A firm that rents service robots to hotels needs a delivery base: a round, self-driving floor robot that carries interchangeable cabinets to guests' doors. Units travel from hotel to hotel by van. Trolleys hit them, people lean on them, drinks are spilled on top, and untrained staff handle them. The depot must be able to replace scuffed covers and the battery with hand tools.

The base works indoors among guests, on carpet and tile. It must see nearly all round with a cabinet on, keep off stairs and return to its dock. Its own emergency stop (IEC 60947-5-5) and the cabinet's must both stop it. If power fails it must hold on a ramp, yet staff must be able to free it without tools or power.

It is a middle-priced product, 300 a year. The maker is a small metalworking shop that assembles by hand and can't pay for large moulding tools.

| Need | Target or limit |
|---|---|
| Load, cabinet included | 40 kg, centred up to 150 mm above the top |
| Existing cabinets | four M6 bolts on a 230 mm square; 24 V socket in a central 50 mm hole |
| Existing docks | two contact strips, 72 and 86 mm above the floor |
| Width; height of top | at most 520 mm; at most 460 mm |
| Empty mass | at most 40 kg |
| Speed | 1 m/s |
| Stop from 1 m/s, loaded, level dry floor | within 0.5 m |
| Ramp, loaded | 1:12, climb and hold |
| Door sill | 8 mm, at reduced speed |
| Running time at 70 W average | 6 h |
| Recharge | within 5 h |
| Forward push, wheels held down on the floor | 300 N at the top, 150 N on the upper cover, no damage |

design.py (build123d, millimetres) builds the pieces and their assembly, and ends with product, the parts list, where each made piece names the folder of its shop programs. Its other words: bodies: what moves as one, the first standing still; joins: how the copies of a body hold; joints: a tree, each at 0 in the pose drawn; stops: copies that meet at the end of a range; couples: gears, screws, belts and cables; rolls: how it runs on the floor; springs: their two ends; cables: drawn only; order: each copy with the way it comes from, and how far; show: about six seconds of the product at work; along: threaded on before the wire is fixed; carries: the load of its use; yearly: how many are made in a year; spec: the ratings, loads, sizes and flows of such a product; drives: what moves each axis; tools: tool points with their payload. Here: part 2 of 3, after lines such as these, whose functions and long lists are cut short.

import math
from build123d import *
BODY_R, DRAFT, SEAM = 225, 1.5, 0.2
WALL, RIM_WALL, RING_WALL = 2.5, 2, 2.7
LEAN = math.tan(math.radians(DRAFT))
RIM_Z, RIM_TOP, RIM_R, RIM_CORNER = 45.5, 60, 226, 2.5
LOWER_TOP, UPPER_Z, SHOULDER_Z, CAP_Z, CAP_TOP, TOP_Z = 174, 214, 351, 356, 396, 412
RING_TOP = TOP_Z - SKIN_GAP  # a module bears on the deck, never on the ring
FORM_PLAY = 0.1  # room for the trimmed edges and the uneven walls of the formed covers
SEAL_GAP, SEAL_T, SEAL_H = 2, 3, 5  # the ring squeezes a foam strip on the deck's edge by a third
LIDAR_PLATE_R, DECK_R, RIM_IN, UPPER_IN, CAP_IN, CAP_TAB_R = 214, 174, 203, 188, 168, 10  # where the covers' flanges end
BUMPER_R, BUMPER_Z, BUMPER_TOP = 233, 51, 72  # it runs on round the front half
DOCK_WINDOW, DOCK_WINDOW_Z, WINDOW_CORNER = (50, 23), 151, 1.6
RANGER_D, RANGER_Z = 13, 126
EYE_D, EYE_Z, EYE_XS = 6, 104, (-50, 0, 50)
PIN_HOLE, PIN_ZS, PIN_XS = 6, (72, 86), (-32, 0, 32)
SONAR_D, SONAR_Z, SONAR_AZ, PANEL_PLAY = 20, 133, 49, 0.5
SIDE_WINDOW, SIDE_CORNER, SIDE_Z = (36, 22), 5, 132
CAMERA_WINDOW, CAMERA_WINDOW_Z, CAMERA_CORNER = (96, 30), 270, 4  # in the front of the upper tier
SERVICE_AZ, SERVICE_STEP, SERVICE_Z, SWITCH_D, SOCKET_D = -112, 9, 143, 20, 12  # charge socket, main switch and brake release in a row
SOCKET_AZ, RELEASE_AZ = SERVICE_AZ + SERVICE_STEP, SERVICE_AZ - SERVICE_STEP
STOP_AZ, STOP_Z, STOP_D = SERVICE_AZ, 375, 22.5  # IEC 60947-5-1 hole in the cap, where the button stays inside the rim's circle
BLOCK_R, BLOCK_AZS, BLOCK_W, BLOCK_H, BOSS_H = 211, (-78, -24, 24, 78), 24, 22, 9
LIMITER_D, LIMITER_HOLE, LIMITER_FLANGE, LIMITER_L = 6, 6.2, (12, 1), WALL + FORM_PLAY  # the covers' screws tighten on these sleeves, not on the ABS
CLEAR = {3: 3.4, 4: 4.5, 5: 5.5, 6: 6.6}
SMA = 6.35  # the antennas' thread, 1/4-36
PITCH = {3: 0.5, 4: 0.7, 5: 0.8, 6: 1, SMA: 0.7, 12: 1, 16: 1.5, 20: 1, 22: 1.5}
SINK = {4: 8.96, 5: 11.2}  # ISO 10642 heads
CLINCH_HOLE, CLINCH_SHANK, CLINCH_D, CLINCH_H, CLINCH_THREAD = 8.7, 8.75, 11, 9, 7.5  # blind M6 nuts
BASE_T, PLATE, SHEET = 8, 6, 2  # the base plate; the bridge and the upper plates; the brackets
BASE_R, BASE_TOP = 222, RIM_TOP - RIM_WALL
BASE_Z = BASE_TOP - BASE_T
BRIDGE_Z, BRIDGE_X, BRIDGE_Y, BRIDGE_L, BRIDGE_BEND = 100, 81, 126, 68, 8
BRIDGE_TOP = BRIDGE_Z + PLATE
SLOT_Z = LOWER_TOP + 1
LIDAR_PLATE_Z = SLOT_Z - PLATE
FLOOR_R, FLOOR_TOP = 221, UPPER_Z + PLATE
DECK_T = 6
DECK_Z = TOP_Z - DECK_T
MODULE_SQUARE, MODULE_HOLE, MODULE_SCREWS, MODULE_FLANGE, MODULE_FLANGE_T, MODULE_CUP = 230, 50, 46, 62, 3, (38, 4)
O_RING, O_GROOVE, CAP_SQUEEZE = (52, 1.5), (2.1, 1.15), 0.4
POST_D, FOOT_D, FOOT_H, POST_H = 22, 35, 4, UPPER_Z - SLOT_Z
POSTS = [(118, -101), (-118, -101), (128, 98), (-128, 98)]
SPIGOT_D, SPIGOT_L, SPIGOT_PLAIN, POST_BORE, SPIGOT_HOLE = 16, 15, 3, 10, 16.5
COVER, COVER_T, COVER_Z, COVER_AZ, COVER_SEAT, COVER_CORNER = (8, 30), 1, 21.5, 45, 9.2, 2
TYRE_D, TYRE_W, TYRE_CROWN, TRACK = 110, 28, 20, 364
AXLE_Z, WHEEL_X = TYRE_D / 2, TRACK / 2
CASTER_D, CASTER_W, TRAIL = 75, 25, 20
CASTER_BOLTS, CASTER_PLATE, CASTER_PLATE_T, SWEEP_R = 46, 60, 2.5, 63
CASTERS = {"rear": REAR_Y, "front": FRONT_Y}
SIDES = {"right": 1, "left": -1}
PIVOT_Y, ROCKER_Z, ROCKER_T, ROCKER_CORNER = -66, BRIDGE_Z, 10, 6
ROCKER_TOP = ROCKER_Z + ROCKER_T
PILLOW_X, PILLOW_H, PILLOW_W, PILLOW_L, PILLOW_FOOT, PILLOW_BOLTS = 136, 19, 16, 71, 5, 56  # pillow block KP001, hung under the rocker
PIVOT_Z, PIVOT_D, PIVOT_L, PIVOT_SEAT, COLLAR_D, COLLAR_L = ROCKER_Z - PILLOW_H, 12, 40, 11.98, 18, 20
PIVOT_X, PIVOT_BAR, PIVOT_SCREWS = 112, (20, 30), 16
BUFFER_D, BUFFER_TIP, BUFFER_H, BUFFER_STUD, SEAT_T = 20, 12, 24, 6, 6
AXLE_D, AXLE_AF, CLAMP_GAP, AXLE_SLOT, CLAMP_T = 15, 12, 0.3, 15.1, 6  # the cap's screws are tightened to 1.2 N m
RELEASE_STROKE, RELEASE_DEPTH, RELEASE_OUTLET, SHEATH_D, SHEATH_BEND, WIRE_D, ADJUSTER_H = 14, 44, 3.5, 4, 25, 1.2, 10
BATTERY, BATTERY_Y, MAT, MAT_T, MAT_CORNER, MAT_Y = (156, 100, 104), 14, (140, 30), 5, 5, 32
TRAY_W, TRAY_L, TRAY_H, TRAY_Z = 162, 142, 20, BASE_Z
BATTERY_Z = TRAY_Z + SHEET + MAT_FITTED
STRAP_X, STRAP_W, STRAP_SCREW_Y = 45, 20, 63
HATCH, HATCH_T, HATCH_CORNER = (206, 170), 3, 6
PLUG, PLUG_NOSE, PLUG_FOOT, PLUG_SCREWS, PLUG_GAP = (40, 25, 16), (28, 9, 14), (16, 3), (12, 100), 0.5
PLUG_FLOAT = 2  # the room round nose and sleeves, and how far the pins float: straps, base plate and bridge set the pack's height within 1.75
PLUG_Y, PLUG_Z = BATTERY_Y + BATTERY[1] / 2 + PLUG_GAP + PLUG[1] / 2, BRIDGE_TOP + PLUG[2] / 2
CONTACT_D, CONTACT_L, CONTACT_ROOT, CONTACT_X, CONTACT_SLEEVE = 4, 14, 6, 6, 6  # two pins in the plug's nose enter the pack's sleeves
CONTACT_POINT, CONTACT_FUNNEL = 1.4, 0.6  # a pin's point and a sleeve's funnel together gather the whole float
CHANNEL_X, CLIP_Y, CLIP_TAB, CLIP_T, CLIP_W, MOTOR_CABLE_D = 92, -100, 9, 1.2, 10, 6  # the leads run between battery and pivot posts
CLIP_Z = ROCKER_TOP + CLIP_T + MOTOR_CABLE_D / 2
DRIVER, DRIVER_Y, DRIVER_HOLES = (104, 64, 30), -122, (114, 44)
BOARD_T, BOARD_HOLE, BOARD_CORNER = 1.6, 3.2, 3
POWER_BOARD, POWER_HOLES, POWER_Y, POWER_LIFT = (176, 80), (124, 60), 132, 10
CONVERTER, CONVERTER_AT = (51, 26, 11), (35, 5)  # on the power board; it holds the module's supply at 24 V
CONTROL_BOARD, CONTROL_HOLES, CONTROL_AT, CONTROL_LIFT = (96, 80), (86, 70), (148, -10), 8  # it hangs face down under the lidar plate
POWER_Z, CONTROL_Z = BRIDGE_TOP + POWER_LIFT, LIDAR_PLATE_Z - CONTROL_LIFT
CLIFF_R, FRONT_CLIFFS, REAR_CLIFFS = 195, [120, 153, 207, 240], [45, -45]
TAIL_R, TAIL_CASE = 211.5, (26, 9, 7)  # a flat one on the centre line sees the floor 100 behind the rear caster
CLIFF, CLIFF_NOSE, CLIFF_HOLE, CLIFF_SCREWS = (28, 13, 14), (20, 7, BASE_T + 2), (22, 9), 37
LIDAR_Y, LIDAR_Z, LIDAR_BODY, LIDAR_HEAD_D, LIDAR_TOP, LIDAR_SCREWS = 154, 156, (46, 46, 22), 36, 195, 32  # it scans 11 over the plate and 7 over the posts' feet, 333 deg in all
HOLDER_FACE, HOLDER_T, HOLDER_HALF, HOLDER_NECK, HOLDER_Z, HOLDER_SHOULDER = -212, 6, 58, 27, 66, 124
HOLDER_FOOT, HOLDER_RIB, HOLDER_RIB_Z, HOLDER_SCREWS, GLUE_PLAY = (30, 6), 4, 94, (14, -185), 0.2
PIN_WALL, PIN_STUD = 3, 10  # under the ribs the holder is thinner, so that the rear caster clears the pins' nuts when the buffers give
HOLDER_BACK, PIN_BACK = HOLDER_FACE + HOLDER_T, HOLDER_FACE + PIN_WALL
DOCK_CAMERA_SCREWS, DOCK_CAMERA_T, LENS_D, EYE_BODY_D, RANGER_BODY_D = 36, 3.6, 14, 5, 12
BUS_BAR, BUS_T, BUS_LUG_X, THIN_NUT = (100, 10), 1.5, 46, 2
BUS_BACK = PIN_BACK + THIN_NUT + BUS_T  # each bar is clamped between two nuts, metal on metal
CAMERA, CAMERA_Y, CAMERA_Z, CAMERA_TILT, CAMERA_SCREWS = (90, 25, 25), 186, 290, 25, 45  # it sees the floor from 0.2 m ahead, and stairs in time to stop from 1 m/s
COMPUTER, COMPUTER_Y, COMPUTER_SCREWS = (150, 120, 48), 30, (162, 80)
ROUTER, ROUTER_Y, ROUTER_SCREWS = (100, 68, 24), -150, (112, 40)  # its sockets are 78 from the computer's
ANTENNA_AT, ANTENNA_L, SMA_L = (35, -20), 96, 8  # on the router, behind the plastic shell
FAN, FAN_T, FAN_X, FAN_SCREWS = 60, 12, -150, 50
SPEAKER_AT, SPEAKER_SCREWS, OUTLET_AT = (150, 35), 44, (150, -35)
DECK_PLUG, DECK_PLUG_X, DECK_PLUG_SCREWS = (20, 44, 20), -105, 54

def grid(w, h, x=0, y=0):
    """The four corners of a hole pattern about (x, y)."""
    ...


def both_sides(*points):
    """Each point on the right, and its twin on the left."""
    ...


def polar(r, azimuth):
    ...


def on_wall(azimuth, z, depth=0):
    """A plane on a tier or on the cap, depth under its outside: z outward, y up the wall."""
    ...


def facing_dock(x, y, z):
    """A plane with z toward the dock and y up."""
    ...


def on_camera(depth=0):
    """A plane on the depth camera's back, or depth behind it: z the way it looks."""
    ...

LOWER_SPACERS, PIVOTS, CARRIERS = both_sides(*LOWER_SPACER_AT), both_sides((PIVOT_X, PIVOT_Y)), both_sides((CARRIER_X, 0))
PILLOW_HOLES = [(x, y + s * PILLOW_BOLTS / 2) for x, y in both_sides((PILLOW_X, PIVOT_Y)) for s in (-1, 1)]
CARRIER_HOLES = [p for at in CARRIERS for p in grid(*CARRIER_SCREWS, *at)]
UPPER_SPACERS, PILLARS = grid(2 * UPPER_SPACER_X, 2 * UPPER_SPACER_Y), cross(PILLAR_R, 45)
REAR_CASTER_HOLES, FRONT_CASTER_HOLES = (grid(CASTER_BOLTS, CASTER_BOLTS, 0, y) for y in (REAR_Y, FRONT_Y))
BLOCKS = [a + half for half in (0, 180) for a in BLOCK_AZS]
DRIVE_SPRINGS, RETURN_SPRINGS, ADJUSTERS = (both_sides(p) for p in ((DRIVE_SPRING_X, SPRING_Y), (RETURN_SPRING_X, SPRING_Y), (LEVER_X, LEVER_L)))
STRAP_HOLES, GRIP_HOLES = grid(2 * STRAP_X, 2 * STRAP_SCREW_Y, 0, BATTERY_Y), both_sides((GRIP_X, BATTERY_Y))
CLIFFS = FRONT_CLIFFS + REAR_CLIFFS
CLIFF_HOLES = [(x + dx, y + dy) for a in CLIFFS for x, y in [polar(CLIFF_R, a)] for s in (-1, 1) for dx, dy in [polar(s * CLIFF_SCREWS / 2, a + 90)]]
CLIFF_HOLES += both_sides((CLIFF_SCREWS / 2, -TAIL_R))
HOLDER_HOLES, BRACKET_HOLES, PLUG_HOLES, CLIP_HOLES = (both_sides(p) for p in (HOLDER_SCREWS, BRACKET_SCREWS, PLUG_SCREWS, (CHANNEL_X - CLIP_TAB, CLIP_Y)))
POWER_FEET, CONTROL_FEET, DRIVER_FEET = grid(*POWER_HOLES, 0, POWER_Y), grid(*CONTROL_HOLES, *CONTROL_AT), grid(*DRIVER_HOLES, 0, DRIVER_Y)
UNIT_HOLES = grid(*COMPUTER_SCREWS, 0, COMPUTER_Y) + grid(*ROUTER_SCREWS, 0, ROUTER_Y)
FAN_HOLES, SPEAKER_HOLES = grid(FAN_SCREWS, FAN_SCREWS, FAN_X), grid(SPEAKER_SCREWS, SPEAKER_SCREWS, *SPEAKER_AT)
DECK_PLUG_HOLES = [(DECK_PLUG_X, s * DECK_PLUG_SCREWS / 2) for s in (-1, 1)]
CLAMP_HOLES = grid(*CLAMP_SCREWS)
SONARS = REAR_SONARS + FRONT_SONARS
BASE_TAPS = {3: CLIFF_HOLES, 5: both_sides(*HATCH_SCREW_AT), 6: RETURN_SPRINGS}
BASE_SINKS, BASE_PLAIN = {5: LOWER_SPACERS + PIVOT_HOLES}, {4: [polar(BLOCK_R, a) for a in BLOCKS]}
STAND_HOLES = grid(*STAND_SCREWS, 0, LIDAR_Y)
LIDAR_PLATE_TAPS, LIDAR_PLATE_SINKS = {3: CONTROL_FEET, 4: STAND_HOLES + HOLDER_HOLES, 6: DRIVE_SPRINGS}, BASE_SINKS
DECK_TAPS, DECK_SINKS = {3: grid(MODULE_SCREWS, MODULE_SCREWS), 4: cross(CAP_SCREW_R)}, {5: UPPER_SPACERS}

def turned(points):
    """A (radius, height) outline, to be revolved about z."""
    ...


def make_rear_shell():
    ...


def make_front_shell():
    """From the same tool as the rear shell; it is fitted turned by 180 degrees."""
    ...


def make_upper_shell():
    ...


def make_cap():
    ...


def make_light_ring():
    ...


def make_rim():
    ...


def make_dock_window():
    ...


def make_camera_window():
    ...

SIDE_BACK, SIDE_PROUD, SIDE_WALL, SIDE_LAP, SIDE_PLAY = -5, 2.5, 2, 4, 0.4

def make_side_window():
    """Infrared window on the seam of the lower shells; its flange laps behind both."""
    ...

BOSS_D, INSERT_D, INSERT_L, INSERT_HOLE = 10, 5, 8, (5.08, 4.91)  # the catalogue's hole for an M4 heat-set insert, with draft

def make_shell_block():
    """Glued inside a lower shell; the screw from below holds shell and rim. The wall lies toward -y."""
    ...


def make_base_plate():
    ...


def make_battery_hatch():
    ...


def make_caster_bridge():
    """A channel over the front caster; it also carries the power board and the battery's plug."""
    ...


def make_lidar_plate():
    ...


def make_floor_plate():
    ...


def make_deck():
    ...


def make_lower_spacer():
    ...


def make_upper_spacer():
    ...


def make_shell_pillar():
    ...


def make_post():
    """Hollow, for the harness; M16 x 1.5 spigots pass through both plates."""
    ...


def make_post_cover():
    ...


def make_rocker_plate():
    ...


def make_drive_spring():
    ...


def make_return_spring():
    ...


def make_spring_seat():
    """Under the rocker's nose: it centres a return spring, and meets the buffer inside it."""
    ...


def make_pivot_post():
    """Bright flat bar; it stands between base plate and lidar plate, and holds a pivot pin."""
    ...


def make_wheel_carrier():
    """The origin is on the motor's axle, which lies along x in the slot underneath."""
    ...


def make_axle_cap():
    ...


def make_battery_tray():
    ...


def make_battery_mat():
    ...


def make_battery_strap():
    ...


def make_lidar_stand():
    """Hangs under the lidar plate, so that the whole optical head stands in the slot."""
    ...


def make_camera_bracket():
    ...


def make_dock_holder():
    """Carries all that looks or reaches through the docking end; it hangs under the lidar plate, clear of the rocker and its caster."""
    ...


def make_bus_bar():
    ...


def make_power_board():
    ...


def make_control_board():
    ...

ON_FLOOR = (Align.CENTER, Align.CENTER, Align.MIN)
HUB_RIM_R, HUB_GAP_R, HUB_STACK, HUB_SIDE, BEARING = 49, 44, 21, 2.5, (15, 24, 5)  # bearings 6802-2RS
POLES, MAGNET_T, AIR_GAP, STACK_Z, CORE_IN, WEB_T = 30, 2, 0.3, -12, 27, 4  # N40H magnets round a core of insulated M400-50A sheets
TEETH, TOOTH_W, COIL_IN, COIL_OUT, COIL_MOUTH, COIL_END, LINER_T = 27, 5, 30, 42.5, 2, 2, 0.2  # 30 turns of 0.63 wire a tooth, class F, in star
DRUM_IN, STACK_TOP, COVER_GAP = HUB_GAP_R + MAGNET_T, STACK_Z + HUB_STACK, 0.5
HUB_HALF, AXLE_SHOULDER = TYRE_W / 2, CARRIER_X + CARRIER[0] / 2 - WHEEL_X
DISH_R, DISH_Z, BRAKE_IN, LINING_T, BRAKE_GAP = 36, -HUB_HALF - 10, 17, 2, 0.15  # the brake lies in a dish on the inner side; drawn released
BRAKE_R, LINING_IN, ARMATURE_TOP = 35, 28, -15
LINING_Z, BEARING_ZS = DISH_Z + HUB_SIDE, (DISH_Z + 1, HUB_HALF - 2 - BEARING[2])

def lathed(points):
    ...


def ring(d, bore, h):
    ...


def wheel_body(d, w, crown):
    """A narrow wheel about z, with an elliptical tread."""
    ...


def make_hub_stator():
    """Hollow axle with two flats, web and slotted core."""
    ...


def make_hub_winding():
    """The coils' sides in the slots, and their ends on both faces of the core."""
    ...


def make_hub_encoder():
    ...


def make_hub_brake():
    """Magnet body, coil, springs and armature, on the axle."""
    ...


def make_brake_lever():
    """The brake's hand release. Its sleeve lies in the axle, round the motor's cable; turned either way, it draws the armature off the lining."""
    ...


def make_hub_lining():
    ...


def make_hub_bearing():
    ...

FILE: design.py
def make_hub_magnets():
    with BuildPart() as magnets:
        add(ring(2 * DRUM_IN, 2 * HUB_GAP_R, HUB_STACK))
        with PolarLocations(HUB_GAP_R, POLES):
            Box(3, 1, HUB_STACK, align=ON_FLOOR, mode=Mode.SUBTRACT)
    return magnets.part


def hub_outside():
    """The wheel inside its tyre, with the brake's dish on the inner side."""
    with BuildPart() as hub:
        add(wheel_body(TYRE_D, TYRE_W, TYRE_CROWN))
        Cylinder(HUB_RIM_R, TYRE_W, mode=Mode.INTERSECT)
        revolve(turned([(0, DISH_Z), (DISH_R, DISH_Z), (HUB_RIM_R, STACK_Z), (HUB_RIM_R, 0), (0, 0)]), Axis.Z)
    return hub.part


def make_hub_rotor():
    """The steel drum under the tyre; it closes the magnets' flux, and cover and dish are seated in its ends."""
    with BuildPart() as rotor:
        add(hub_outside())
        Hole(DRUM_IN)
    return rotor.part


def make_hub_cover():
    """The outer side, with its bearing's seat."""
    inside, over_coils, edge = HUB_HALF - HUB_SIDE - 1, STACK_TOP + COIL_END + COVER_GAP, STACK_TOP + COVER_GAP
    seat, low, high = BEARING[1] / 2, BEARING_ZS[1], BEARING_ZS[1] + BEARING[2]
    with BuildPart() as cover:
        revolve(turned([(0, HUB_HALF), (0, high + 0.5), (10, high + 0.5), (10, high), (seat, high), (seat, low), (15, low), (15, inside), (COIL_IN - 0.5, inside), (COIL_IN + 0.5, over_coils),
                        (COIL_OUT - 1, over_coils), (COIL_OUT + 1, edge), (DRUM_IN, edge), (DRUM_IN, HUB_HALF)]), Axis.Z)
        add(hub_outside(), mode=Mode.INTERSECT)
        revolve(turned([(16, HUB_HALF), (18, HUB_HALF - 1.5), (29, HUB_HALF - 1.5), (31, HUB_HALF)]), Axis.Z, mode=Mode.SUBTRACT)
    return cover.part


def make_hub_dish():
    """The inner side, with its bearing's seat; it carries the brake's lining."""
    seat, low, high = BEARING[1] / 2, BEARING_ZS[0], BEARING_ZS[0] + BEARING[2]
    with BuildPart() as dish:
        revolve(turned([(10, DISH_Z), (DRUM_IN, DISH_Z), (DRUM_IN, STACK_Z - COVER_GAP), (BRAKE_R, LINING_Z), (15, LINING_Z), (15, high), (seat, high), (seat, low), (10, low)]), Axis.Z)
        add(hub_outside(), mode=Mode.INTERSECT)
    return dish.part


def make_hub_tyre():
    with BuildPart() as tyre:
        add(wheel_body(TYRE_D, TYRE_W, TYRE_CROWN))
        Hole(HUB_RIM_R)
    return tyre.part


RACE_Z, CROWN_Z, FORK_IN, CASTER_AXLE_D = 92, 85, CASTER_W / 2 + 1, 8


def make_caster_plate():
    with BuildPart() as plate:
        with BuildSketch(Plane.XY.offset(BRIDGE_Z - CASTER_PLATE_T)):
            RectangleRounded(CASTER_PLATE, CASTER_PLATE, 6)
            with Locations(*grid(CASTER_BOLTS, CASTER_BOLTS)):
                Circle(CLEAR[5] / 2, mode=Mode.SUBTRACT)
        extrude(amount=CASTER_PLATE_T)
        revolve(turned([(0, CROWN_Z - 2), (10, CROWN_Z - 2), (10, CROWN_Z - 0.05), (5, CROWN_Z - 0.05), (5, RACE_Z), (21, RACE_Z), (21, RACE_Z + 3),
                        (18, BRIDGE_Z - CASTER_PLATE_T), (0, BRIDGE_Z - CASTER_PLATE_T)]), Axis.Z)
    return plate.part


def make_caster_fork():
    axle_z = CASTER_D / 2
    with BuildPart() as fork:
        with BuildSketch(Plane.XY.offset(CROWN_Z)):
            Circle(22)
            Circle(5.05, mode=Mode.SUBTRACT)
        extrude(amount=RACE_Z - 0.05 - CROWN_Z)
        with BuildSketch(Plane.YZ.offset(FORK_IN), Plane.YZ.offset(-FORK_IN - SHEET)):
            Polygon((15, CROWN_Z), (-15, CROWN_Z), (-TRAIL - 9, axle_z + 1), (-TRAIL + 8, axle_z - 4), (15, CROWN_Z - 12), align=None)
            with Locations((-TRAIL, axle_z)):
                Circle(9.5)
        extrude(amount=SHEET)
        with Locations(Location((0, -TRAIL, axle_z), (0, 90, 0))):
            Cylinder(CASTER_AXLE_D / 2, 2 * FORK_IN)
            with Locations((0, 0, FORK_IN + SHEET + 1), (0, 0, -FORK_IN - SHEET - 1)):
                Cylinder(6, 2)
    return fork.part


def make_caster_wheel():
    with BuildPart() as wheel:
        add(wheel_body(CASTER_D, CASTER_W, 14))
        Cylinder(8, 2 * FORK_IN - 0.1)
        Hole(CASTER_AXLE_D / 2 + 0.03)
    return wheel.part


BALL_R = 11


def make_pillow_block():
    """Housing and outer ring, about the pin along x; the insert aligns itself in its spherical seat."""
    with BuildPart() as block:
        with BuildSketch(Plane.YZ):
            Circle(PILLOW_H)
            with Locations((0, -PILLOW_H)):
                Rectangle(2 * PILLOW_H, PILLOW_H, align=(Align.CENTER, Align.MIN))
                Rectangle(PILLOW_L, PILLOW_FOOT, align=(Align.CENTER, Align.MIN))
            Circle(COLLAR_D / 2 + 0.3, mode=Mode.SUBTRACT)
        extrude(amount=PILLOW_W / 2, both=True)
        Sphere(BALL_R + 0.03, rotation=(0, 90, 0), mode=Mode.SUBTRACT)
        with Locations((0, PILLOW_BOLTS / 2), (0, -PILLOW_BOLTS / 2)):
            Hole(CLEAR[6] / 2)
    return block.part


def make_pillow_ring():
    """The inner ring; its collar, toward -z, bears on the pivot post."""
    face = PIVOT_X + PIVOT_BAR[0] / 2 - PILLOW_X
    with BuildPart() as inner:  # its grub screws are left out
        Sphere(BALL_R)
        with Locations((0, 0, face)):
            Cylinder(COLLAR_D / 2, COLLAR_L + 1, align=ON_FLOOR)
        Hole(PIVOT_D / 2)
    return inner.part


def make_buffer():
    return lathed([(0, -BUFFER_STUD), (3, -BUFFER_STUD), (3, 0), (BUFFER_D / 2, 0), (BUFFER_D / 2, 5), (BUFFER_TIP / 2, BUFFER_H), (0, BUFFER_H)])


def make_cable_adjuster():
    """Screwed into the rocker; the sheath stops in its head, and the wire runs on to the lever."""
    bore, socket = WIRE_D / 2 + 0.9, SHEATH_D / 2 + 0.1
    with BuildPart() as adjuster:  # its lock nut is drawn in one with it
        revolve(turned([(bore, -ROCKER_T), (3, -ROCKER_T), (3, 0), (4, 0), (4, ADJUSTER_H), (socket, ADJUSTER_H), (socket, ADJUSTER_H / 2), (bore, ADJUSTER_H / 2)]), Axis.Z)
        add(nut(6, 10, 3))
    return adjuster.part


def case(size, corner, holes=(), screw=3, flange=None, sockets=()):
    """A boxed unit on z = 0, with a mounting flange and its sockets as (x, y, z, w, l, h)."""
    with BuildPart() as unit:
        with BuildSketch():
            RectangleRounded(*size[:2], corner)
        extrude(amount=size[2])
        if flange:
            with BuildSketch():
                RectangleRounded(*flange, corner)
                with Locations(*holes):
                    Circle(CLEAR[screw] / 2, mode=Mode.SUBTRACT)
            extrude(amount=SHEET)
        for socket in sockets:
            with Locations(socket[:3]):
                Box(*socket[3:])
    return unit.part


def finned(part, size, pitch):
    with BuildPart() as unit:
        add(part)
        with Locations((0, 0, size[2])):
            with GridLocations(pitch, 0, int(size[0] // pitch) - 1, 1):
                Box(pitch / 2, size[1], 12, mode=Mode.SUBTRACT)
    return unit.part


PORT = 4  # how far a socket stands out of its unit
DRIVER_PORT_Y, DRIVER_PORT_ZS, COMPUTER_PORT_Z = 9, (7, 20), 22


def make_battery():
    """Its two contact sleeves stand in a recess in the front face."""
    with BuildPart() as pack:
        Box(*BATTERY, align=ON_FLOOR)
        fillet(pack.edges(), 3)
        with Locations((0, BATTERY[1] / 2, PLUG_Z - BATTERY_Z)):
            Box(PLUG_NOSE[0] + 2 * PLUG_FLOAT, 2 * PLUG_NOSE[1], PLUG_NOSE[2] + 2 * PLUG_FLOAT, mode=Mode.SUBTRACT)
        with BuildSketch(facing_dock(0, BATTERY[1] / 2 - 1, PLUG_Z - BATTERY_Z)):
            with Locations(*both_sides((CONTACT_X, 0))):
                Circle(CONTACT_SLEEVE / 2)
        extrude(amount=PLUG_NOSE[1] - 1)
        with Locations(*[Location((x, BATTERY[1] / 2 - 1, PLUG_Z - BATTERY_Z), (-90, 0, 0)) for x in (CONTACT_X, -CONTACT_X)]):
            CounterSinkHole(CONTACT_D / 2, CONTACT_D / 2 + CONTACT_FUNNEL, PLUG_NOSE[1] - 1, counter_sink_angle=90)
    return pack.part


def make_battery_plug():
    """Its nose shrouds the two floating pins, and stands free in the pack's recess. It is fitted turned by 180 degrees."""
    with BuildPart() as plug:
        add(case(PLUG, 2))
        with Locations((0, PLUG[1] / 2 + PLUG_NOSE[1] / 2, PLUG[2] / 2)):
            Box(*PLUG_NOSE)
        chamfer(plug.faces().sort_by(Axis.Y)[-1].edges(), 1)
        with Locations(*[Location((x, PLUG[1] / 2 + PLUG_NOSE[1], PLUG[2] / 2), (-90, 0, 0)) for x in (CONTACT_X, -CONTACT_X)]):
            CounterBoreHole(CONTACT_D / 2, CONTACT_SLEEVE / 2 + PLUG_FLOAT, PLUG_NOSE[1], PLUG_NOSE[1] + CONTACT_ROOT)
        with BuildSketch():
            with Locations((0, -PLUG[1] / 2 - PLUG_FOOT[0] / 2)):
                Rectangle(PLUG[0] - 4, PLUG_FOOT[0])
            with Locations(*[(x, PLUG_Y - y) for x, y in PLUG_HOLES]):
                Circle(CLEAR[3] / 2, mode=Mode.SUBTRACT)
        extrude(amount=PLUG_FOOT[1])
    return plug.part


def make_battery_contact():
    r = CONTACT_D / 2  # its floating seat in the plug is drawn centred and without play
    return lathed([(0, 0), (r, 0), (r, CONTACT_L - CONTACT_POINT), (r - CONTACT_POINT, CONTACT_L), (0, CONTACT_L)])


def make_motor_driver():
    """Motors and supply below and above on each end; CAN on the right, stop and brake signals on the left."""
    sockets = [(x, y, z, 2 * PORT, 16, 9) for x, y in grid(DRIVER[0], 2 * DRIVER_PORT_Y) for z in DRIVER_PORT_ZS if y < 0 or z > DRIVER_PORT_ZS[0]]
    return finned(case(DRIVER, 2, grid(*DRIVER_HOLES), 3, (DRIVER_HOLES[0] + 10, DRIVER[1]), sockets), DRIVER, 6)


def make_computer():
    sockets = [(x, s * COMPUTER[1] / 2, COMPUTER_PORT_Z, 14, 2 * PORT, 8) for s in (-1, 1) for x in range(-60, 61, 20)]
    return finned(case(COMPUTER, 4, grid(*COMPUTER_SCREWS), 4, (COMPUTER_SCREWS[0] + 12, COMPUTER[1] - 20), sockets), COMPUTER, 8)


def make_router():
    sockets = [(x, ROUTER[1] / 2, ROUTER[2] / 2, 14, 2 * PORT, 10) for x in (-20, 20)]
    with BuildPart() as router:
        add(case(ROUTER, 4, grid(*ROUTER_SCREWS), 4, (ROUTER_SCREWS[0] + 12, ROUTER[1] - 14), sockets))
        with Locations(*[(*p, ROUTER[2]) for p in both_sides(ANTENNA_AT)]):
            Cylinder(SMA / 2, SMA_L, align=ON_FLOOR)
    return router.part


def make_antenna():
    return lathed([(SMA / 2, 0), (5, 0), (5, 24), (3.5, 30), (3, ANTENNA_L - 1), (2, ANTENNA_L), (0, ANTENNA_L), (0, SMA_L + 1), (SMA / 2, SMA_L + 1)])


def make_deck_plug():
    return case(DECK_PLUG, 2, [(0, y) for _, y in DECK_PLUG_HOLES], 3, (DECK_PLUG[0] - 6, DECK_PLUG_SCREWS + 10))


def make_module_converter():
    return case(CONVERTER, 1)


def floor_sensor(size):
    """Its nose reaches through the base plate; the window is the bevel toward -y."""
    with BuildPart() as sensor:
        add(case(size, 2, both_sides((CLIFF_SCREWS / 2, 0)), 3, (CLIFF_SCREWS + 7, 9)))
        with BuildSketch():
            Rectangle(*CLIFF_NOSE[:2])
        extrude(amount=-CLIFF_NOSE[2])
        chamfer(sensor.faces().sort_by(Axis.Z)[0].edges().sort_by(Axis.Y)[0], 5)
    return sensor.part


def make_cliff_sensor():
    return floor_sensor(CLIFF)


def make_tail_sensor():
    return floor_sensor(TAIL_CASE)


def make_side_sensor():
    return case((26, 13, 9), 2)


def make_fan():
    with BuildPart() as fan:
        with BuildSketch():
            RectangleRounded(FAN, FAN, 4)
            Circle(FAN / 2 - 1.5, mode=Mode.SUBTRACT)
            Circle(12)
            with PolarLocations(20, 7):
                Rectangle(20, 2, rotation=20)
            with Locations(*grid(FAN_SCREWS, FAN_SCREWS)):
                Circle(CLEAR[3] / 2, mode=Mode.SUBTRACT)
        extrude(amount=FAN_T)
    return fan.part


def make_speaker():
    with BuildPart() as speaker:
        with BuildSketch():
            RectangleRounded(SPEAKER_SCREWS + 9, SPEAKER_SCREWS + 9, 4)
            with Locations(*grid(SPEAKER_SCREWS, SPEAKER_SCREWS)):
                Circle(CLEAR[3] / 2, mode=Mode.SUBTRACT)
        extrude(amount=SHEET)
        revolve(turned([(0, SHEET), (25, SHEET), (15, 14), (18, 14), (18, 24), (0, 24)]), Axis.Z)
        Cone(22, 8, 9, align=ON_FLOOR, mode=Mode.SUBTRACT)
    return speaker.part


def make_lidar():
    with BuildPart() as lidar:
        add(case(LIDAR_BODY, 5, sockets=[(0, -LIDAR_BODY[1] / 2, 8, 10, 2 * PORT, 5)]))
        Cylinder(LIDAR_HEAD_D / 2, LIDAR_TOP - LIDAR_Z, align=ON_FLOOR)
        fillet(lidar.faces().sort_by(Axis.Z)[-1].edges(), 2)
        with Locations(*grid(LIDAR_SCREWS, LIDAR_SCREWS)):
            Hole(1.5, 6)
    return lidar.part


def make_depth_camera():
    """It looks along z."""
    with BuildPart() as camera:
        add(case(CAMERA, 12))
        with Locations(*[(s * CAMERA_SCREWS / 2, 0) for s in (-1, 1)]):
            Hole(1.5, 6)
        with Locations(*[(x, 0, CAMERA[2]) for x in (-30, -10, 18, 32)]):
            Hole(4, 1)
    return camera.part


def make_dock_camera():
    with BuildPart() as camera:
        with BuildSketch():
            RectangleRounded(DOCK_CAMERA_SCREWS + 8, 22, 2)
            with Locations(*[(s * DOCK_CAMERA_SCREWS / 2, 0) for s in (-1, 1)]):
                Circle(CLEAR[3] / 2, mode=Mode.SUBTRACT)
        extrude(amount=-DOCK_CAMERA_T)
        Cylinder(LENS_D / 2, HOLDER_T + 4, align=ON_FLOOR)
    return camera.part


SONAR_DEPTH, EYE_DEPTH, RANGER_DEPTH, STOP_DEPTH, SWITCH_DEPTH, SOCKET_DEPTH = 16, 12, 15, 40, 24, 18


def make_sonar():
    r = SONAR_D / 2
    return lathed([(0, -SONAR_DEPTH), (r - 1, -SONAR_DEPTH), (r, 2 - SONAR_DEPTH), (r, 0), (12, 0), (12, 0.8), (11, 1.5), (8, 1.5), (8, 1), (0, 1)])


def make_dock_ranger():
    r = RANGER_BODY_D / 2
    return lathed([(0, -RANGER_DEPTH), (r, -RANGER_DEPTH), (r, 0), (7.5, 0), (7.5, 7), (r, 7), (r, 11), (0, 11)])


def infrared_eye(collar):
    r = EYE_BODY_D / 2
    return lathed([(0, -EYE_DEPTH), (r, -EYE_DEPTH), (r, 0), (3.3, 0), (3.3, collar), (r, collar), (r, collar + 3.7), (1.5, collar + 4.5), (0, collar + 4.5)])


def make_dock_receiver():
    return infrared_eye(1.5)


def make_dock_emitter():
    return infrared_eye(7)


def make_charging_pin():
    # The plunger gives 4 mm, until the dock meets the rim; it is drawn in one with its barrel
    with BuildPart() as pin:
        revolve(turned([(0, -PIN_STUD), (2, -PIN_STUD), (2, 0), (4, 0), (4, 3), (2.5, 3), (2.5, 13), (2, 13), (2, 18), (0, 18)]), Axis.Z)
        fillet(pin.faces().sort_by(Axis.Z)[-1].edges(), 1.5)
    return pin.part


def make_stop_button():
    return lathed([(0, -STOP_DEPTH), (9.5, -STOP_DEPTH), (9.5, -14), (11, -14), (11, 0), (14.5, 0), (14.5, 4), (9, 5), (9, 11), (16, 12), (16, 16), (12, 19), (0, 20)])


def make_main_switch():
    r = SWITCH_D / 2
    return lathed([(0, -SWITCH_DEPTH), (r - 3, -SWITCH_DEPTH), (r, -16), (r, 0), (11.5, 0), (11.5, 2), (8, 2), (7, 4), (0, 4.5)])


def make_charge_socket():
    r = SOCKET_D / 2
    return lathed([(0, -SOCKET_DEPTH), (r - 1, -SOCKET_DEPTH), (r - 1, -11), (r, -11), (r, 0), (7.5, 0), (7.5, 2), (4, 2), (4, -6), (0, -6)])


PLUNGER_D, PLUNGER_HEAD, PLUNGER_Z = 8, (14, 4), -24


def make_release_barrel():
    """The plunger's head runs between two shoulders; both sheaths and the switch's lead leave at the inner end."""
    r, bore, room, top = SWITCH_D / 2, PLUNGER_D / 2 + 0.05, PLUNGER_HEAD[0] / 2 + 0.1, PLUNGER_Z + PLUNGER_HEAD[1] + RELEASE_STROKE
    with BuildPart() as barrel:  # its latch and switch are left out
        revolve(turned([(0, -RELEASE_DEPTH), (r - 1, -RELEASE_DEPTH), (r - 1, -14), (r, -14), (r, 0), (11.5, 0), (11.5, 2), (bore, 2), (bore, top), (room, top),
                        (room, PLUNGER_Z), (0, PLUNGER_Z)]), Axis.Z)
        with Locations((0, RELEASE_OUTLET, PLUNGER_Z), (0, -RELEASE_OUTLET, PLUNGER_Z)):
            Hole(WIRE_D / 2 + 0.4, RELEASE_DEPTH)
    return barrel.part


def make_release_knob():
    """Pushed in, it stays inside the bumper's circle."""
    r, (d, h) = PLUNGER_D / 2, PLUNGER_HEAD
    return lathed([(0, PLUNGER_Z), (d / 2, PLUNGER_Z), (d / 2, PLUNGER_Z + h), (r, PLUNGER_Z + h), (r, 2.5), (6, 2.5), (6, 6), (12, 7.5), (12, 9), (10, 10), (0, 10)])


def make_module_connector():
    """Flush with the deck; its flange lies under z = 0, and holds an O-ring against it."""
    cup_r, cup_z, groove = MODULE_CUP[0] / 2, DECK_T - MODULE_CUP[1], O_RING[0] / 2
    with BuildPart() as connector:
        with BuildSketch():
            RectangleRounded(MODULE_FLANGE, MODULE_FLANGE, 4)
            with Locations(*grid(MODULE_SCREWS, MODULE_SCREWS)):
                Circle(CLEAR[3] / 2, mode=Mode.SUBTRACT)
        extrude(amount=-MODULE_FLANGE_T)
        revolve(turned([(0, -24), (16, -24), (16, 0), (MODULE_HOLE / 2 - 0.3, 0), (MODULE_HOLE / 2 - 0.3, DECK_T), (cup_r, DECK_T), (cup_r, cup_z), (0, cup_z)]), Axis.Z)
        revolve(turned([(groove, 0), (groove, -O_GROOVE[1]), (groove + O_GROOVE[0], -O_GROOVE[1]), (groove + O_GROOVE[0], 0)]), Axis.Z, mode=Mode.SUBTRACT)
        with Locations((0, 0, cup_z)):
            with PolarLocations(11, 12):
                Hole(1.25, 8)
    return connector.part


def make_connector_seal():
    with BuildPart() as seal:
        Torus(sum(O_RING) / 2, O_RING[1] / 2)
    return seal.part


def make_connector_cap():
    """Closes the socket while no module is on; a fingertip lifts it by the notch."""
    with BuildPart() as cap:
        Cylinder(MODULE_CUP[0] / 2 + CAP_SQUEEZE, MODULE_CUP[1], align=ON_FLOOR)
        chamfer(cap.faces().sort_by(Axis.Z)[0].edges(), 2 * CAP_SQUEEZE)
        with Locations((0, -12, MODULE_CUP[1])):
            Box(14, 5, MODULE_CUP[1], mode=Mode.SUBTRACT)
    return cap.part


def make_deck_seal():
    return ring(2 * (DECK_R + SEAL_T), 2 * DECK_R, SEAL_H)


def make_limiter():
    """The sleeve points to -z."""
    bore, r, (d, t) = 2.15, LIMITER_D / 2, LIMITER_FLANGE
    return lathed([(bore, -LIMITER_L), (r, -LIMITER_L), (r, 0), (d / 2, 0), (d / 2, t), (bore, t)])


def make_cable_clip():
    """A P-clip round a motor's cable, which runs along y."""
    r = MOTOR_CABLE_D / 2 + CLIP_T
    with BuildPart() as clip:
        with BuildSketch(Plane.XZ):
            Circle(r)
            with Locations((0, r)):
                Rectangle(CLIP_TAB + CLIP_W / 2, 2 * CLIP_T, align=(Align.MIN, Align.MAX))
            Circle(MOTOR_CABLE_D / 2, mode=Mode.SUBTRACT)
        extrude(amount=CLIP_W / 2, both=True)
        with Locations((CLIP_TAB, 0, r)):
            Hole(CLEAR[3] / 2, 2 * CLIP_T)
    return clip.part


LIGHT_R = 181


def make_light_strip():
    return ring(2 * LIGHT_R + 4, 2 * LIGHT_R - 4, 8)


def make_bumper():
    """A hollow rubber safety edge, stuck round the front shell; it laps over the rim."""
    back = BODY_R - (BUMPER_TOP - RIM_TOP) * LEAN
    with BuildPart() as bumper:
        with BuildSketch(Plane.XZ) as section:
            Polygon((RIM_R + 0.6, BUMPER_Z), (RIM_R + 1.6, BUMPER_Z), (BUMPER_R, BUMPER_Z + 6), (BUMPER_R, BUMPER_TOP), (back, BUMPER_TOP), (BODY_R, RIM_TOP),
                    (RIM_R + 0.6, RIM_TOP), align=None)
            fillet(section.vertices().group_by(Axis.X)[-1], 3)
        revolve(axis=Axis.Z, revolution_arc=180)
        with BuildSketch() as plan:  # the ends are moulded shut and rounded
            Circle(BUMPER_R + 0.1)
            split(bisect_by=Plane.XZ, keep=Keep.BOTTOM)
            fillet(plan.vertices().filter_by_position(Axis.Y, -1, 1), 5)
        extrude(amount=BUMPER_TOP, mode=Mode.INTERSECT)
        with BuildSketch(Plane.XZ.rotated((0, 0, 2))):
            with Locations((BUMPER_R - 3.5, (RIM_TOP + BUMPER_TOP) / 2 - 1)):
                SlotOverall(9, 3, rotation=90)
        revolve(axis=Axis.Z, revolution_arc=176, mode=Mode.SUBTRACT)
    return bumper.part


# ================================================================ Standard parts
def screw(size, length, head, key):
    with BuildPart() as part:
        revolve(turned([(0, -length), (0.4 * size, -length), (size / 2, 0.1 * size - length), *head, (0, head[-1][1])]), Axis.Z)
        with BuildSketch(Plane.XY.offset(head[-1][1])):
            RegularPolygon(key / 2, 6, major_radius=False)
        extrude(amount=-0.4 * size, mode=Mode.SUBTRACT)
    return part.part


def cap_screw(size, length):  # ISO 4762
    r = {3: 2.75, 5: 4.25, 6: 5}[size]
    return screw(size, length, [(size / 2, 0), (r, 0), (r, size)], {3: 2.5, 5: 4, 6: 5}[size])

def button_screw(size, length):  # ISO 7380
    r = 0.95 * size
    return screw(size, length, [(size / 2, 0), (r, 0), (r, 0.08 * size), (0.8 * r, 0.33 * size), (0.42 * r, 0.55 * size)], {3: 2, 4: 2.5, 5: 3}[size])


def sunk_screw(size, length):  # ISO 10642
    return screw(size, length, [(size / 2, (size - SINK[size]) / 2), (SINK[size] / 2, 0)], {4: 2.5, 5: 3}[size])


def tapping_screw():
    return lathed([(0, -9.5), (0.3, -9.5), (1.45, -7.2), (1.45, 0), (2.75, 0), (2.75, 1.3), (1.8, 2.4), (0, 2.4)])


def nut(size, across, h):
    with BuildPart() as part:
        with BuildSketch():
            RegularPolygon(across / 2, 6, major_radius=False)
            Circle(size / 2, mode=Mode.SUBTRACT)
        extrude(amount=h)
    return part.part


def dowel(d, length):  # ISO 2338
    return lathed([(0, 0), (0.4 * d, 0), (d / 2, 0.1 * d), (d / 2, length - 0.1 * d), (0.4 * d, length), (0, length)])


def blind_nut():
    return lathed([(3, -1.4), (CLINCH_SHANK / 2, -1.4), (CLINCH_SHANK / 2, 0), (CLINCH_D / 2, 0), (CLINCH_D / 2, CLINCH_H), (0, CLINCH_H), (0, CLINCH_THREAD), (3, CLINCH_THREAD)])


STUD_L, STANDOFF_DEPTH = 5, 6.5


def standoff(size, across, h):
    """Hexagonal, with a stud below z = 0 and a tapped hole on top."""
    with BuildPart() as part:
        with BuildSketch():
            RegularPolygon(across / 2, 6, major_radius=False)
        extrude(amount=h)
        with Locations((0, 0, -STUD_L)):
            Cylinder(size / 2, STUD_L, align=ON_FLOOR)
        with Locations((0, 0, h)):
            Hole(size / 2, STANDOFF_DEPTH)
    return part.part


# ================================================================ Assembly
def up(points, z, piece):
    return [Pos(*p, z) * piece for p in points]


def down(points, z, piece):
    return [Pos(*p, z) * Rot(180, 0, 0) * piece for p in points]


def hubs(piece, *places):
    """A piece of each hub motor; z runs outward along the axle."""
    return [Plane((s * WHEEL_X, 0, AXLE_Z), x_dir=(0, 1, 0), z_dir=(s, 0, 0)).location * place * piece for s in SIDES.values() for place in places or [Location()]]


def casters(piece, place=Location()):
    return [Pos(0, y) * place * piece for y in CASTERS.values()]


def on_pivots(x, piece):
    """A piece on each side of the pivot axis; z runs outward."""
    return [Pos(s * x, PIVOT_Y, PIVOT_Z) * Rot(0, 90 * s, 0) * piece for s in SIDES.values()]


def nut_seat(azimuth, z, across):
    """Where a panel nut bears on the curved inside of a shell."""
    r = math.hypot(*tuple(on_wall(azimuth, z, WALL).origin)[:2])
    return on_wall(azimuth, z, WALL + across ** 2 / (6 * r)).location * Rot(180, 0, 0)


PINS = [(x, z) for z in PIN_ZS for x in PIN_XS]
CAP_LIFT = DECK_Z - CAP_TOP
CAP_BOTTOM = AXLE_Z - AXLE_AF / 2 - CLAMP_T
PANEL_NUTS = [*[(a, SONAR_Z) for a in SONARS], (SERVICE_AZ, SERVICE_Z), (RELEASE_AZ, SERVICE_Z)]

if __name__ == "__main__":
    rim, post, cover, block, limiter = make_rim(), make_post(), make_post_cover(), make_shell_block(), make_limiter()
    side_window, side_sensor, sonar, cliff = make_side_window(), make_side_sensor(), make_sonar(), make_cliff_sensor()
    pin, bus_bar, receiver, clip, pivot_post = make_charging_pin(), make_bus_bar(), make_dock_receiver(), make_cable_clip(), make_pivot_post()
    m3x6, m3x8, m4x8, m4x12, sunk5, long_sunk5 = button_screw(3, 6), button_screw(3, 8), button_screw(4, 8), button_screw(4, 12), sunk_screw(5, 16), sunk_screw(5, 20)
    sunk4, post_nut, pin_nut, tapper = sunk_screw(4, 16), nut(16, 24, 8), nut(4, 7, 3.2), tapping_screw()
    panel_nut, socket_nut, stud_nut = nut(20, 24, 4), nut(SOCKET_D, 15, 3), nut(4, 7, THIN_NUT)
    contact, buffer = make_battery_contact(), make_buffer()
    insert = lathed([(2, -INSERT_L), (INSERT_D / 2, -INSERT_L), (INSERT_D / 2, 0), (2, 0)])
    assembly = Compound(children=[
        Pos(0, 0, BASE_Z) * make_base_plate(),  # Base plate-1
        Location() * make_caster_bridge(),  # Caster bridge-1
        *casters(make_caster_plate()),  # Caster plate
        *casters(make_caster_fork()),  # Caster fork
        *casters(make_caster_wheel(), Pos(0, -TRAIL, CASTER_D / 2) * Rot(0, 90, 0)),  # Caster wheel
        *down(REAR_CASTER_HOLES + FRONT_CASTER_HOLES, BRIDGE_Z - CASTER_PLATE_T, cap_screw(5, 10)),  # Caster screw
        *up(LOWER_SPACERS, BASE_TOP, make_lower_spacer()),  # Lower spacer
        *[Pos(*p, BASE_TOP) * Rot(0, 0, 180 * k) * pivot_post for k, p in enumerate(PIVOTS)],  # Pivot post
        *down(BASE_SINKS[5], BASE_Z, long_sunk5),  # Spacer screw
        Pos(0, 0, ROCKER_Z) * make_rocker_plate(),  # Rocker plate-1
        *up(RETURN_SPRINGS, BASE_TOP, buffer),  # Buffer
        *up(DRIVE_SPRINGS, ROCKER_TOP, buffer),  # Buffer
        *down(DRIVE_SPRINGS, LIDAR_PLATE_Z, buffer),  # Buffer
        *up(RETURN_SPRINGS, BASE_TOP, make_return_spring()),  # Return spring
        *up(DRIVE_SPRINGS, ROCKER_TOP, make_drive_spring()),  # Drive spring
        *up(RETURN_SPRINGS, ROCKER_Z - SEAT_T, make_spring_seat()),  # Spring seat
        *down(RETURN_SPRINGS, ROCKER_Z - SEAT_T, sunk_screw(4, 12)),  # Seat screw
        *up(ADJUSTERS, ROCKER_TOP, make_cable_adjuster()),  # Cable adjuster
        *on_pivots(PIVOT_X - PIVOT_BAR[0] / 2, dowel(PIVOT_D, PIVOT_L)),  # Pivot pin
        *down(both_sides((PILLOW_X, PIVOT_Y)), PIVOT_Z, make_pillow_block()),  # Pillow block
        *on_pivots(PILLOW_X, make_pillow_ring()),  # Pillow ring
        *down(PILLOW_HOLES, ROCKER_Z - PILLOW_FOOT, cap_screw(6, 12)),  # Pillow screw
        *up(CARRIERS, AXLE_Z, make_wheel_carrier()),  # Wheel carrier
        *up(CARRIER_HOLES, ROCKER_TOP, long_sunk5),  # Carrier screw
        *hubs(make_hub_stator()),  # Hub stator
        *hubs(make_hub_winding()),  # Hub winding
        *hubs(make_hub_encoder(), Pos(0, 0, WEB_T)),  # Hub encoder
        *hubs(make_hub_brake()),  # Hub brake
        *hubs(make_brake_lever()),  # Brake lever
        *hubs(make_hub_lining(), Pos(0, 0, LINING_Z)),  # Hub lining
        *hubs(make_hub_bearing(), *[Pos(0, 0, z) for z in BEARING_ZS]),  # Hub bearing
        *hubs(make_hub_magnets(), Pos(0, 0, STACK_Z)),  # Hub magnets
        *hubs(make_hub_rotor()),  # Hub rotor
        *hubs(make_hub_cover()),  # Hub cover
        *hubs(make_hub_dish()),  # Hub dish
        *hubs(make_hub_tyre()),  # Hub tyre
        *up(CARRIERS, CAP_BOTTOM, make_axle_cap()),  # Axle cap
        *down([(x + dx, dy) for x, _ in CARRIERS for dx, dy in CLAMP_HOLES], CAP_BOTTOM, sunk4),  # Axle screw
        Pos(0, 0, BASE_Z - HATCH_T) * make_battery_hatch(),  # Battery hatch-1
        *down(BASE_TAPS[5], BASE_Z - HATCH_T, button_screw(5, 12)),  # Hatch screw
        Pos(0, BATTERY_Y, TRAY_Z) * make_battery_tray(),  # Battery tray-1
        *up([(0, BATTERY_Y + MAT_Y), (0, BATTERY_Y - MAT_Y)], TRAY_Z + SHEET, make_battery_mat()),  # Battery mat
        Pos(0, BATTERY_Y, BATTERY_Z) * make_battery(),  # Battery-1
        *up(both_sides((STRAP_X, BATTERY_Y)), TRAY_Z + SHEET, make_battery_strap()),  # Battery strap
        *up(STRAP_HOLES, TRAY_Z + 2 * SHEET, m4x8),  # Strap screw
        Pos(0, PLUG_Y, BRIDGE_TOP) * Rot(0, 0, 180) * make_battery_plug(),  # Battery plug-1
        *[Pos(x, PLUG_Y - PLUG[1] / 2 + CONTACT_ROOT, PLUG_Z) * Rot(90, 0, 0) * contact for x in (CONTACT_X, -CONTACT_X)],  # Battery contact
        *up(PLUG_HOLES, BRIDGE_TOP + PLUG_FOOT[1], m3x8),  # Plug screw
        *up(DECK_PLUG_HOLES, FLOOR_TOP + SHEET, m3x8),  # Plug screw
        *[Pos(s * CHANNEL_X, CLIP_Y, CLIP_Z) * Rot(180, 0, 90 + 90 * s) * clip for s in SIDES.values()],  # Cable clip
        *up(CLIP_HOLES, ROCKER_TOP + 2 * CLIP_T, m3x8),  # Clip screw
        Pos(0, DRIVER_Y, ROCKER_TOP) * make_motor_driver(),  # Motor driver-1
        *up(DRIVER_FEET, ROCKER_TOP + SHEET, m3x8),  # Driver screw
        *up(POWER_FEET, BRIDGE_TOP, standoff(3, 5.5, POWER_LIFT)),  # Long standoff
        Pos(0, POWER_Y, POWER_Z) * make_power_board(),  # Power board-1
        Pos(CONVERTER_AT[0], POWER_Y + CONVERTER_AT[1], POWER_Z + BOARD_T) * make_module_converter(),  # Module converter-1
        *down(CONTROL_FEET, LIDAR_PLATE_Z, standoff(3, 5.5, CONTROL_LIFT)),  # Short standoff
        Pos(*CONTROL_AT, CONTROL_Z) * Rot(0, 180, 0) * make_control_board(),  # Control board-1
        *up(POWER_FEET, POWER_Z + BOARD_T, m3x6),  # Board screw
        *down(CONTROL_FEET, CONTROL_Z - BOARD_T, m3x6),  # Board screw
        *[Pos(*polar(CLIFF_R, a), BASE_TOP) * Rot(0, 0, a) * cliff for a in CLIFFS],  # Cliff sensor
        Pos(0, -TAIL_R, BASE_TOP) * make_tail_sensor(),  # Tail sensor-1
        *up(CLIFF_HOLES, BASE_TOP + SHEET, m3x8),  # Cliff screw
        Location() * make_dock_holder(),  # Dock holder-1
        *[facing_dock(x, HOLDER_FACE, z).location * pin for x, z in PINS],  # Charging pin
        *[facing_dock(x, PIN_BACK, z).location * Rot(180, 0, 0) * stud_nut for x, z in PINS],  # Stud nut
        *[facing_dock(0, BUS_BACK, z).location * bus_bar for z in PIN_ZS],  # Bus bar
        *[facing_dock(x, BUS_BACK, z).location * Rot(180, 0, 0) * pin_nut for x, z in PINS],  # Pin nut
        *[facing_dock(x, HOLDER_FACE, EYE_Z).location * receiver for x in EYE_XS if x],  # Dock receiver
        facing_dock(0, HOLDER_FACE, EYE_Z).location * make_dock_emitter(),  # Dock emitter-1
        facing_dock(0, HOLDER_FACE, RANGER_Z).location * make_dock_ranger(),  # Dock ranger-1
        facing_dock(0, HOLDER_BACK, DOCK_WINDOW_Z).location * make_dock_camera(),  # Dock camera-1
        *[facing_dock(s * DOCK_CAMERA_SCREWS / 2, HOLDER_BACK + DOCK_CAMERA_T, DOCK_WINDOW_Z).location * Rot(180, 0, 0) * tapper for s in (-1, 1)],  # Dock camera screw
        *down(HOLDER_HOLES, LIDAR_PLATE_Z - HOLDER_FOOT[1], m4x12),  # Holder screw
        Location() * make_camera_bracket(),  # Camera bracket-1
        on_camera().location * make_depth_camera(),  # Depth camera-1
        *[on_camera(SHEET).location * part for part in down(both_sides((CAMERA_SCREWS / 2, 0)), 0, m3x6)],  # Camera screw
        *up(BRACKET_HOLES, FLOOR_TOP + SHEET, m4x8),  # Bracket screw
        Pos(0, 0, LIDAR_PLATE_Z) * make_lidar_plate(),  # Lidar plate-1
        Pos(0, LIDAR_Y, LIDAR_Z) * make_lidar_stand(),  # Lidar stand-1
        Pos(0, LIDAR_Y, LIDAR_Z) * make_lidar(),  # Lidar-1
        *down(grid(LIDAR_SCREWS, LIDAR_SCREWS, 0, LIDAR_Y), LIDAR_Z - SHEET, m3x6),  # Lidar screw
        *down(STAND_HOLES, LIDAR_PLATE_Z - SHEET, m4x8),  # Stand screw
        *up(LIDAR_PLATE_SINKS[5], SLOT_Z, sunk5),  # Plate screw
        *[Pos(*p, SLOT_Z) * Rot(0, 0, COVER_AZ) * post for p in POSTS],  # Post
        *[Pos(*p, SLOT_Z) * Rot(0, 0, COVER_AZ) * facing_dock(0, -COVER_SEAT, COVER_Z).location * cover for p in POSTS],  # Post cover
        *down(POSTS, LIDAR_PLATE_Z, post_nut),  # Post nut
        *up(POSTS, FLOOR_TOP, post_nut),  # Post nut
        *[Rot(0, 0, a) * rim for a in (0, 180)],  # Rim
        Location() * make_rear_shell(),  # Rear shell-1
        Rot(0, 0, 180) * make_front_shell(),  # Front shell-1
        *[Pos(*polar(BLOCK_R, a), RIM_TOP) * Rot(0, 0, a) * block for a in BLOCKS],  # Shell block
        *down([polar(BLOCK_R, a) for a in BLOCKS], RIM_TOP, insert),  # Block insert
        *down([polar(BLOCK_R, a) for a in BLOCKS], BASE_Z, button_screw(4, 16)),  # Shell screw
        on_wall(0, DOCK_WINDOW_Z, WALL).location * make_dock_window(),  # Dock window-1
        on_wall(180, CAMERA_WINDOW_Z, WALL + FORM_PLAY).location * make_camera_window(),  # Camera window-1
        *[on_wall(a, SIDE_Z).location * side_window for a in (90, -90)],  # Side window
        *[on_wall(a, SIDE_Z, SIDE_WALL - SIDE_PROUD).location * Rot(180, 0, 0) * side_sensor for a in (90, -90)],  # Side sensor
        *[on_wall(a, SONAR_Z).location * sonar for a in SONARS],  # Sonar
        Location() * make_bumper(),  # Bumper-1
        on_wall(SERVICE_AZ, SERVICE_Z).location * make_main_switch(),  # Main switch-1
        *[nut_seat(a, z, 24) * panel_nut for a, z in PANEL_NUTS],  # Panel nut
        on_wall(SOCKET_AZ, SERVICE_Z).location * make_charge_socket(),  # Charge socket-1
        nut_seat(SOCKET_AZ, SERVICE_Z, 15) * socket_nut,  # Socket nut-1
        on_wall(RELEASE_AZ, SERVICE_Z).location * make_release_barrel(),  # Release barrel-1
        on_wall(RELEASE_AZ, SERVICE_Z).location * make_release_knob(),  # Release knob-1
        Pos(0, 0, UPPER_Z) * make_floor_plate(),  # Floor plate-1
        *up(UPPER_SPACERS, FLOOR_TOP, make_upper_spacer()),  # Upper spacer
        *down(UPPER_SPACERS, UPPER_Z, sunk5),  # Floor screw
        *up(PILLARS, FLOOR_TOP, make_shell_pillar()),  # Shell pillar
        *down(PILLARS, UPPER_Z, sunk4),  # Pillar screw
        Pos(0, COMPUTER_Y, FLOOR_TOP) * make_computer(),  # Computer-1
        Pos(0, ROUTER_Y, FLOOR_TOP) * make_router(),  # Router-1
        *up(both_sides((ANTENNA_AT[0], ROUTER_Y + ANTENNA_AT[1])), FLOOR_TOP + ROUTER[2], make_antenna()),  # Antenna
        *up(UNIT_HOLES, FLOOR_TOP + SHEET, m4x8),  # Unit screw
        Pos(FAN_X, 0, FLOOR_TOP) * make_fan(),  # Fan-1
        *up(FAN_HOLES, FLOOR_TOP + FAN_T, cap_screw(3, 16)),  # Fan screw
        Pos(*SPEAKER_AT, FLOOR_TOP) * make_speaker(),  # Speaker-1
        *up(SPEAKER_HOLES, FLOOR_TOP + SHEET, m3x8),  # Speaker screw
        Pos(DECK_PLUG_X, 0, FLOOR_TOP) * make_deck_plug(),  # Deck plug-1
        Location() * make_upper_shell(),  # Upper shell-1
        *up(PILLARS, CAP_Z, limiter),  # Limiter
        *up(PILLARS, CAP_Z + LIMITER_FLANGE[1], m4x12),  # Upper shell screw
        on_wall(STOP_AZ, STOP_Z).location * make_stop_button(),  # Stop button-1
        nut_seat(STOP_AZ, STOP_Z, 27) * nut(22, 27, 5),  # Button nut-1
        Pos(0, 0, DECK_Z) * make_deck(),  # Deck-1
        *down(grid(MODULE_SQUARE, MODULE_SQUARE), DECK_Z, blind_nut()),  # Deck nut
        Pos(0, 0, RING_TOP - SEAL_H) * make_deck_seal(),  # Deck seal-1
        Pos(0, 0, DECK_Z) * make_module_connector(),  # Module connector-1
        Pos(0, 0, DECK_Z - O_GROOVE[1] / 2) * make_connector_seal(),  # Connector seal-1
        Pos(0, 0, TOP_Z - MODULE_CUP[1]) * make_connector_cap(),  # Connector cap-1
        *down(DECK_TAPS[3], DECK_Z - MODULE_FLANGE_T, m3x8),  # Connector screw
        *down(DECK_TAPS[4], DECK_Z, standoff(4, 8, CAP_LIFT)),  # Cap standoff
        Location() * make_cap(),  # Cap-1
        *down(DECK_TAPS[4], CAP_TOP - LIMITER_L, limiter),  # Limiter
        *down(DECK_TAPS[4], CAP_TOP - LIMITER_L - LIMITER_FLANGE[1], m4x8),  # Cap screw
        Pos(0, 0, CAP_TOP) * make_light_strip(),  # Light strip-1
        Location() * make_light_ring(),  # Light ring-1
        *up(UPPER_SPACERS, TOP_Z, sunk5),  # Deck screw
    ])


# ================================================================ Product
def n(piece, *numbers):
    """Names of copies: n("Post", 4) is all four, n("Post", 2, 3) the second to the third."""
    first, last = (1, numbers[0]) if len(numbers) == 1 else numbers
    return [f"{piece}-{k}" for k in range(first, last + 1)]


def made(name, material, finish, **more):
    return {name: {"folder": name.lower().replace(" ", "_"), "material": material, "finish": finish, **more}}


def bought(name, what, finish, grams, material="ABS", **more):
    return {name: {"bought": what, "finish": finish, "material": material, "grams": grams, **more}}


def thread(male, size, start, end, at=(0, 0)):
    return {"male": male, "d": size, "pitch": PITCH[size], "from": [*at, start], "to": [*at, end]}


def standoff_threads(size, h):
    return [thread(True, size, 0, -STUD_L), thread(False, size, h, h - STANDOFF_DEPTH)]


def put(copies, way=(0, 0, 1), travel=60):
    return {"put": [copies] if isinstance(copies, str) else copies, "from": list(way), "travel": travel}


def group(name, *steps):
    return {"group": name, "steps": list(steps)}


def first(*copies):
    return {"put": list(copies)}


def outward(azimuth, z, sign=1):
    return tuple(on_wall(azimuth, z).z_dir * sign)


UP, DOWN, REAR, FRONT = (0, 0, 1), (0, 0, -1), (0, -1, 0), (0, 1, 0)
WHITE, BLUE, BLACK, FRAME = "#f6f6f4 plastic", "#1466dc plastic", "#0b0b0d plastic", "#101012 paint"
STEEL, ALUMINIUM, PLATE_ALLOY = "mild steel S235", "aluminium 6061-T6", "aluminium 5052-H32"
HUB = "brushless hub servo motor 110 mm, 24 V 100 W, 4 N m, with spring-applied 4 N m brake (6 W) and its hand-release lever, tyre, sealed bearings, Hall sensors and 1024-line encoder"
CASTER = "swivel plate castor 75 mm, 600 N, double ball race, polyurethane wheel"
BLIND_MATE = "floating blind-mate battery connector 30 V 40 A, with shrouded contacts"
RELEASE = "push-pull control knob M20 for two Bowden cables, 14 stroke, latching in and out, with normally closed switch 30 V 1 A"
PILLOW = "self-aligning pillow block bearing KP001, 12 mm bore"
# Screws into metal and the post nuts are set with thread locker, which is no join of its own
# None is used near ABS: the screws of shells and cap have a dry nylon patch, and those of the lower shells are tightened to 0.5 N m.
SCREWS = {
    "ISO4762 M3x16": ["Fan screw"], "ISO4762 M5x10": ["Caster screw"], "ISO4762 M6x12": ["Pillow screw"],
    "ISO10642 M4x12": ["Seat screw"], "ISO10642 M4x16": ["Axle screw", "Pillar screw"], "ISO10642 M5x16": ["Plate screw", "Floor screw", "Deck screw"], "ISO10642 M5x20": ["Spacer screw", "Carrier screw"],
    "ISO7380 M3x6": ["Board screw", "Camera screw", "Lidar screw"],
    "ISO7380 M3x8": ["Driver screw", "Cliff screw", "Speaker screw", "Connector screw", "Clip screw", "Plug screw"],
    "ISO7380 M4x8": ["Stand screw", "Unit screw", "Bracket screw", "Cap screw", "Strap screw"], "ISO7380 M4x12": ["Holder screw", "Upper shell screw"],
    "ISO7380 M4x16": ["Shell screw"], "ISO7380 M5x12": ["Hatch screw"], "TAPPING 2.9x9.5": ["Dock camera screw"],
    "ISO4035 M4": ["Stud nut"], "ISO4032 M4": ["Pin nut"], "ISO4035 M16x1.5": ["Post nut"], "INSERT M4x8": ["Block insert"],
    "ISO2338 12x40": ["Pivot pin"], "ORING 52x1.5": ["Connector seal"]}

pieces = {
    **made("Base plate", STEEL, FRAME), **made("Caster bridge", STEEL, FRAME), **made("Rocker plate", STEEL, FRAME), **made("Pivot post", STEEL, "blackened steel"),
    **made("Drive spring", "spring steel", "blackened steel"), **made("Return spring", "spring steel", "blackened steel"), **made("Spring seat", STEEL, "blackened steel"),
    **made("Lidar plate", STEEL, FRAME), **made("Floor plate", PLATE_ALLOY, FRAME),
    **made("Deck", PLATE_ALLOY, "#1466dc paint"),
    **made("Lower spacer", ALUMINIUM, "aluminium"), **made("Upper spacer", ALUMINIUM, "aluminium"), **made("Shell pillar", ALUMINIUM, "aluminium"),
    **made("Post", ALUMINIUM, FRAME, threads=[thread(True, 16, -SPIGOT_PLAIN, -SPIGOT_L), thread(True, 16, POST_H + SPIGOT_PLAIN, POST_H + SPIGOT_L)]),
    **made("Post cover", "stainless steel 304", "stainless steel"),
    **made("Wheel carrier", ALUMINIUM, "aluminium"), **made("Axle cap", STEEL, "blackened steel"),
    **made("Battery hatch", STEEL, FRAME), **made("Battery tray", "steel DC01", "zinc steel"), **made("Battery strap", STEEL, "zinc steel"), **made("Battery mat", "foam", "black rubber"),
    **made("Lidar stand", "steel DC01", "zinc steel"), **made("Camera bracket", "steel DC01", "zinc steel"),
    **made("Dock holder", "PETG", BLACK), **made("Bus bar", "brass C260", "tin"),
    **made("Power board", "FR4", "green"), **made("Control board", "FR4", "green"),
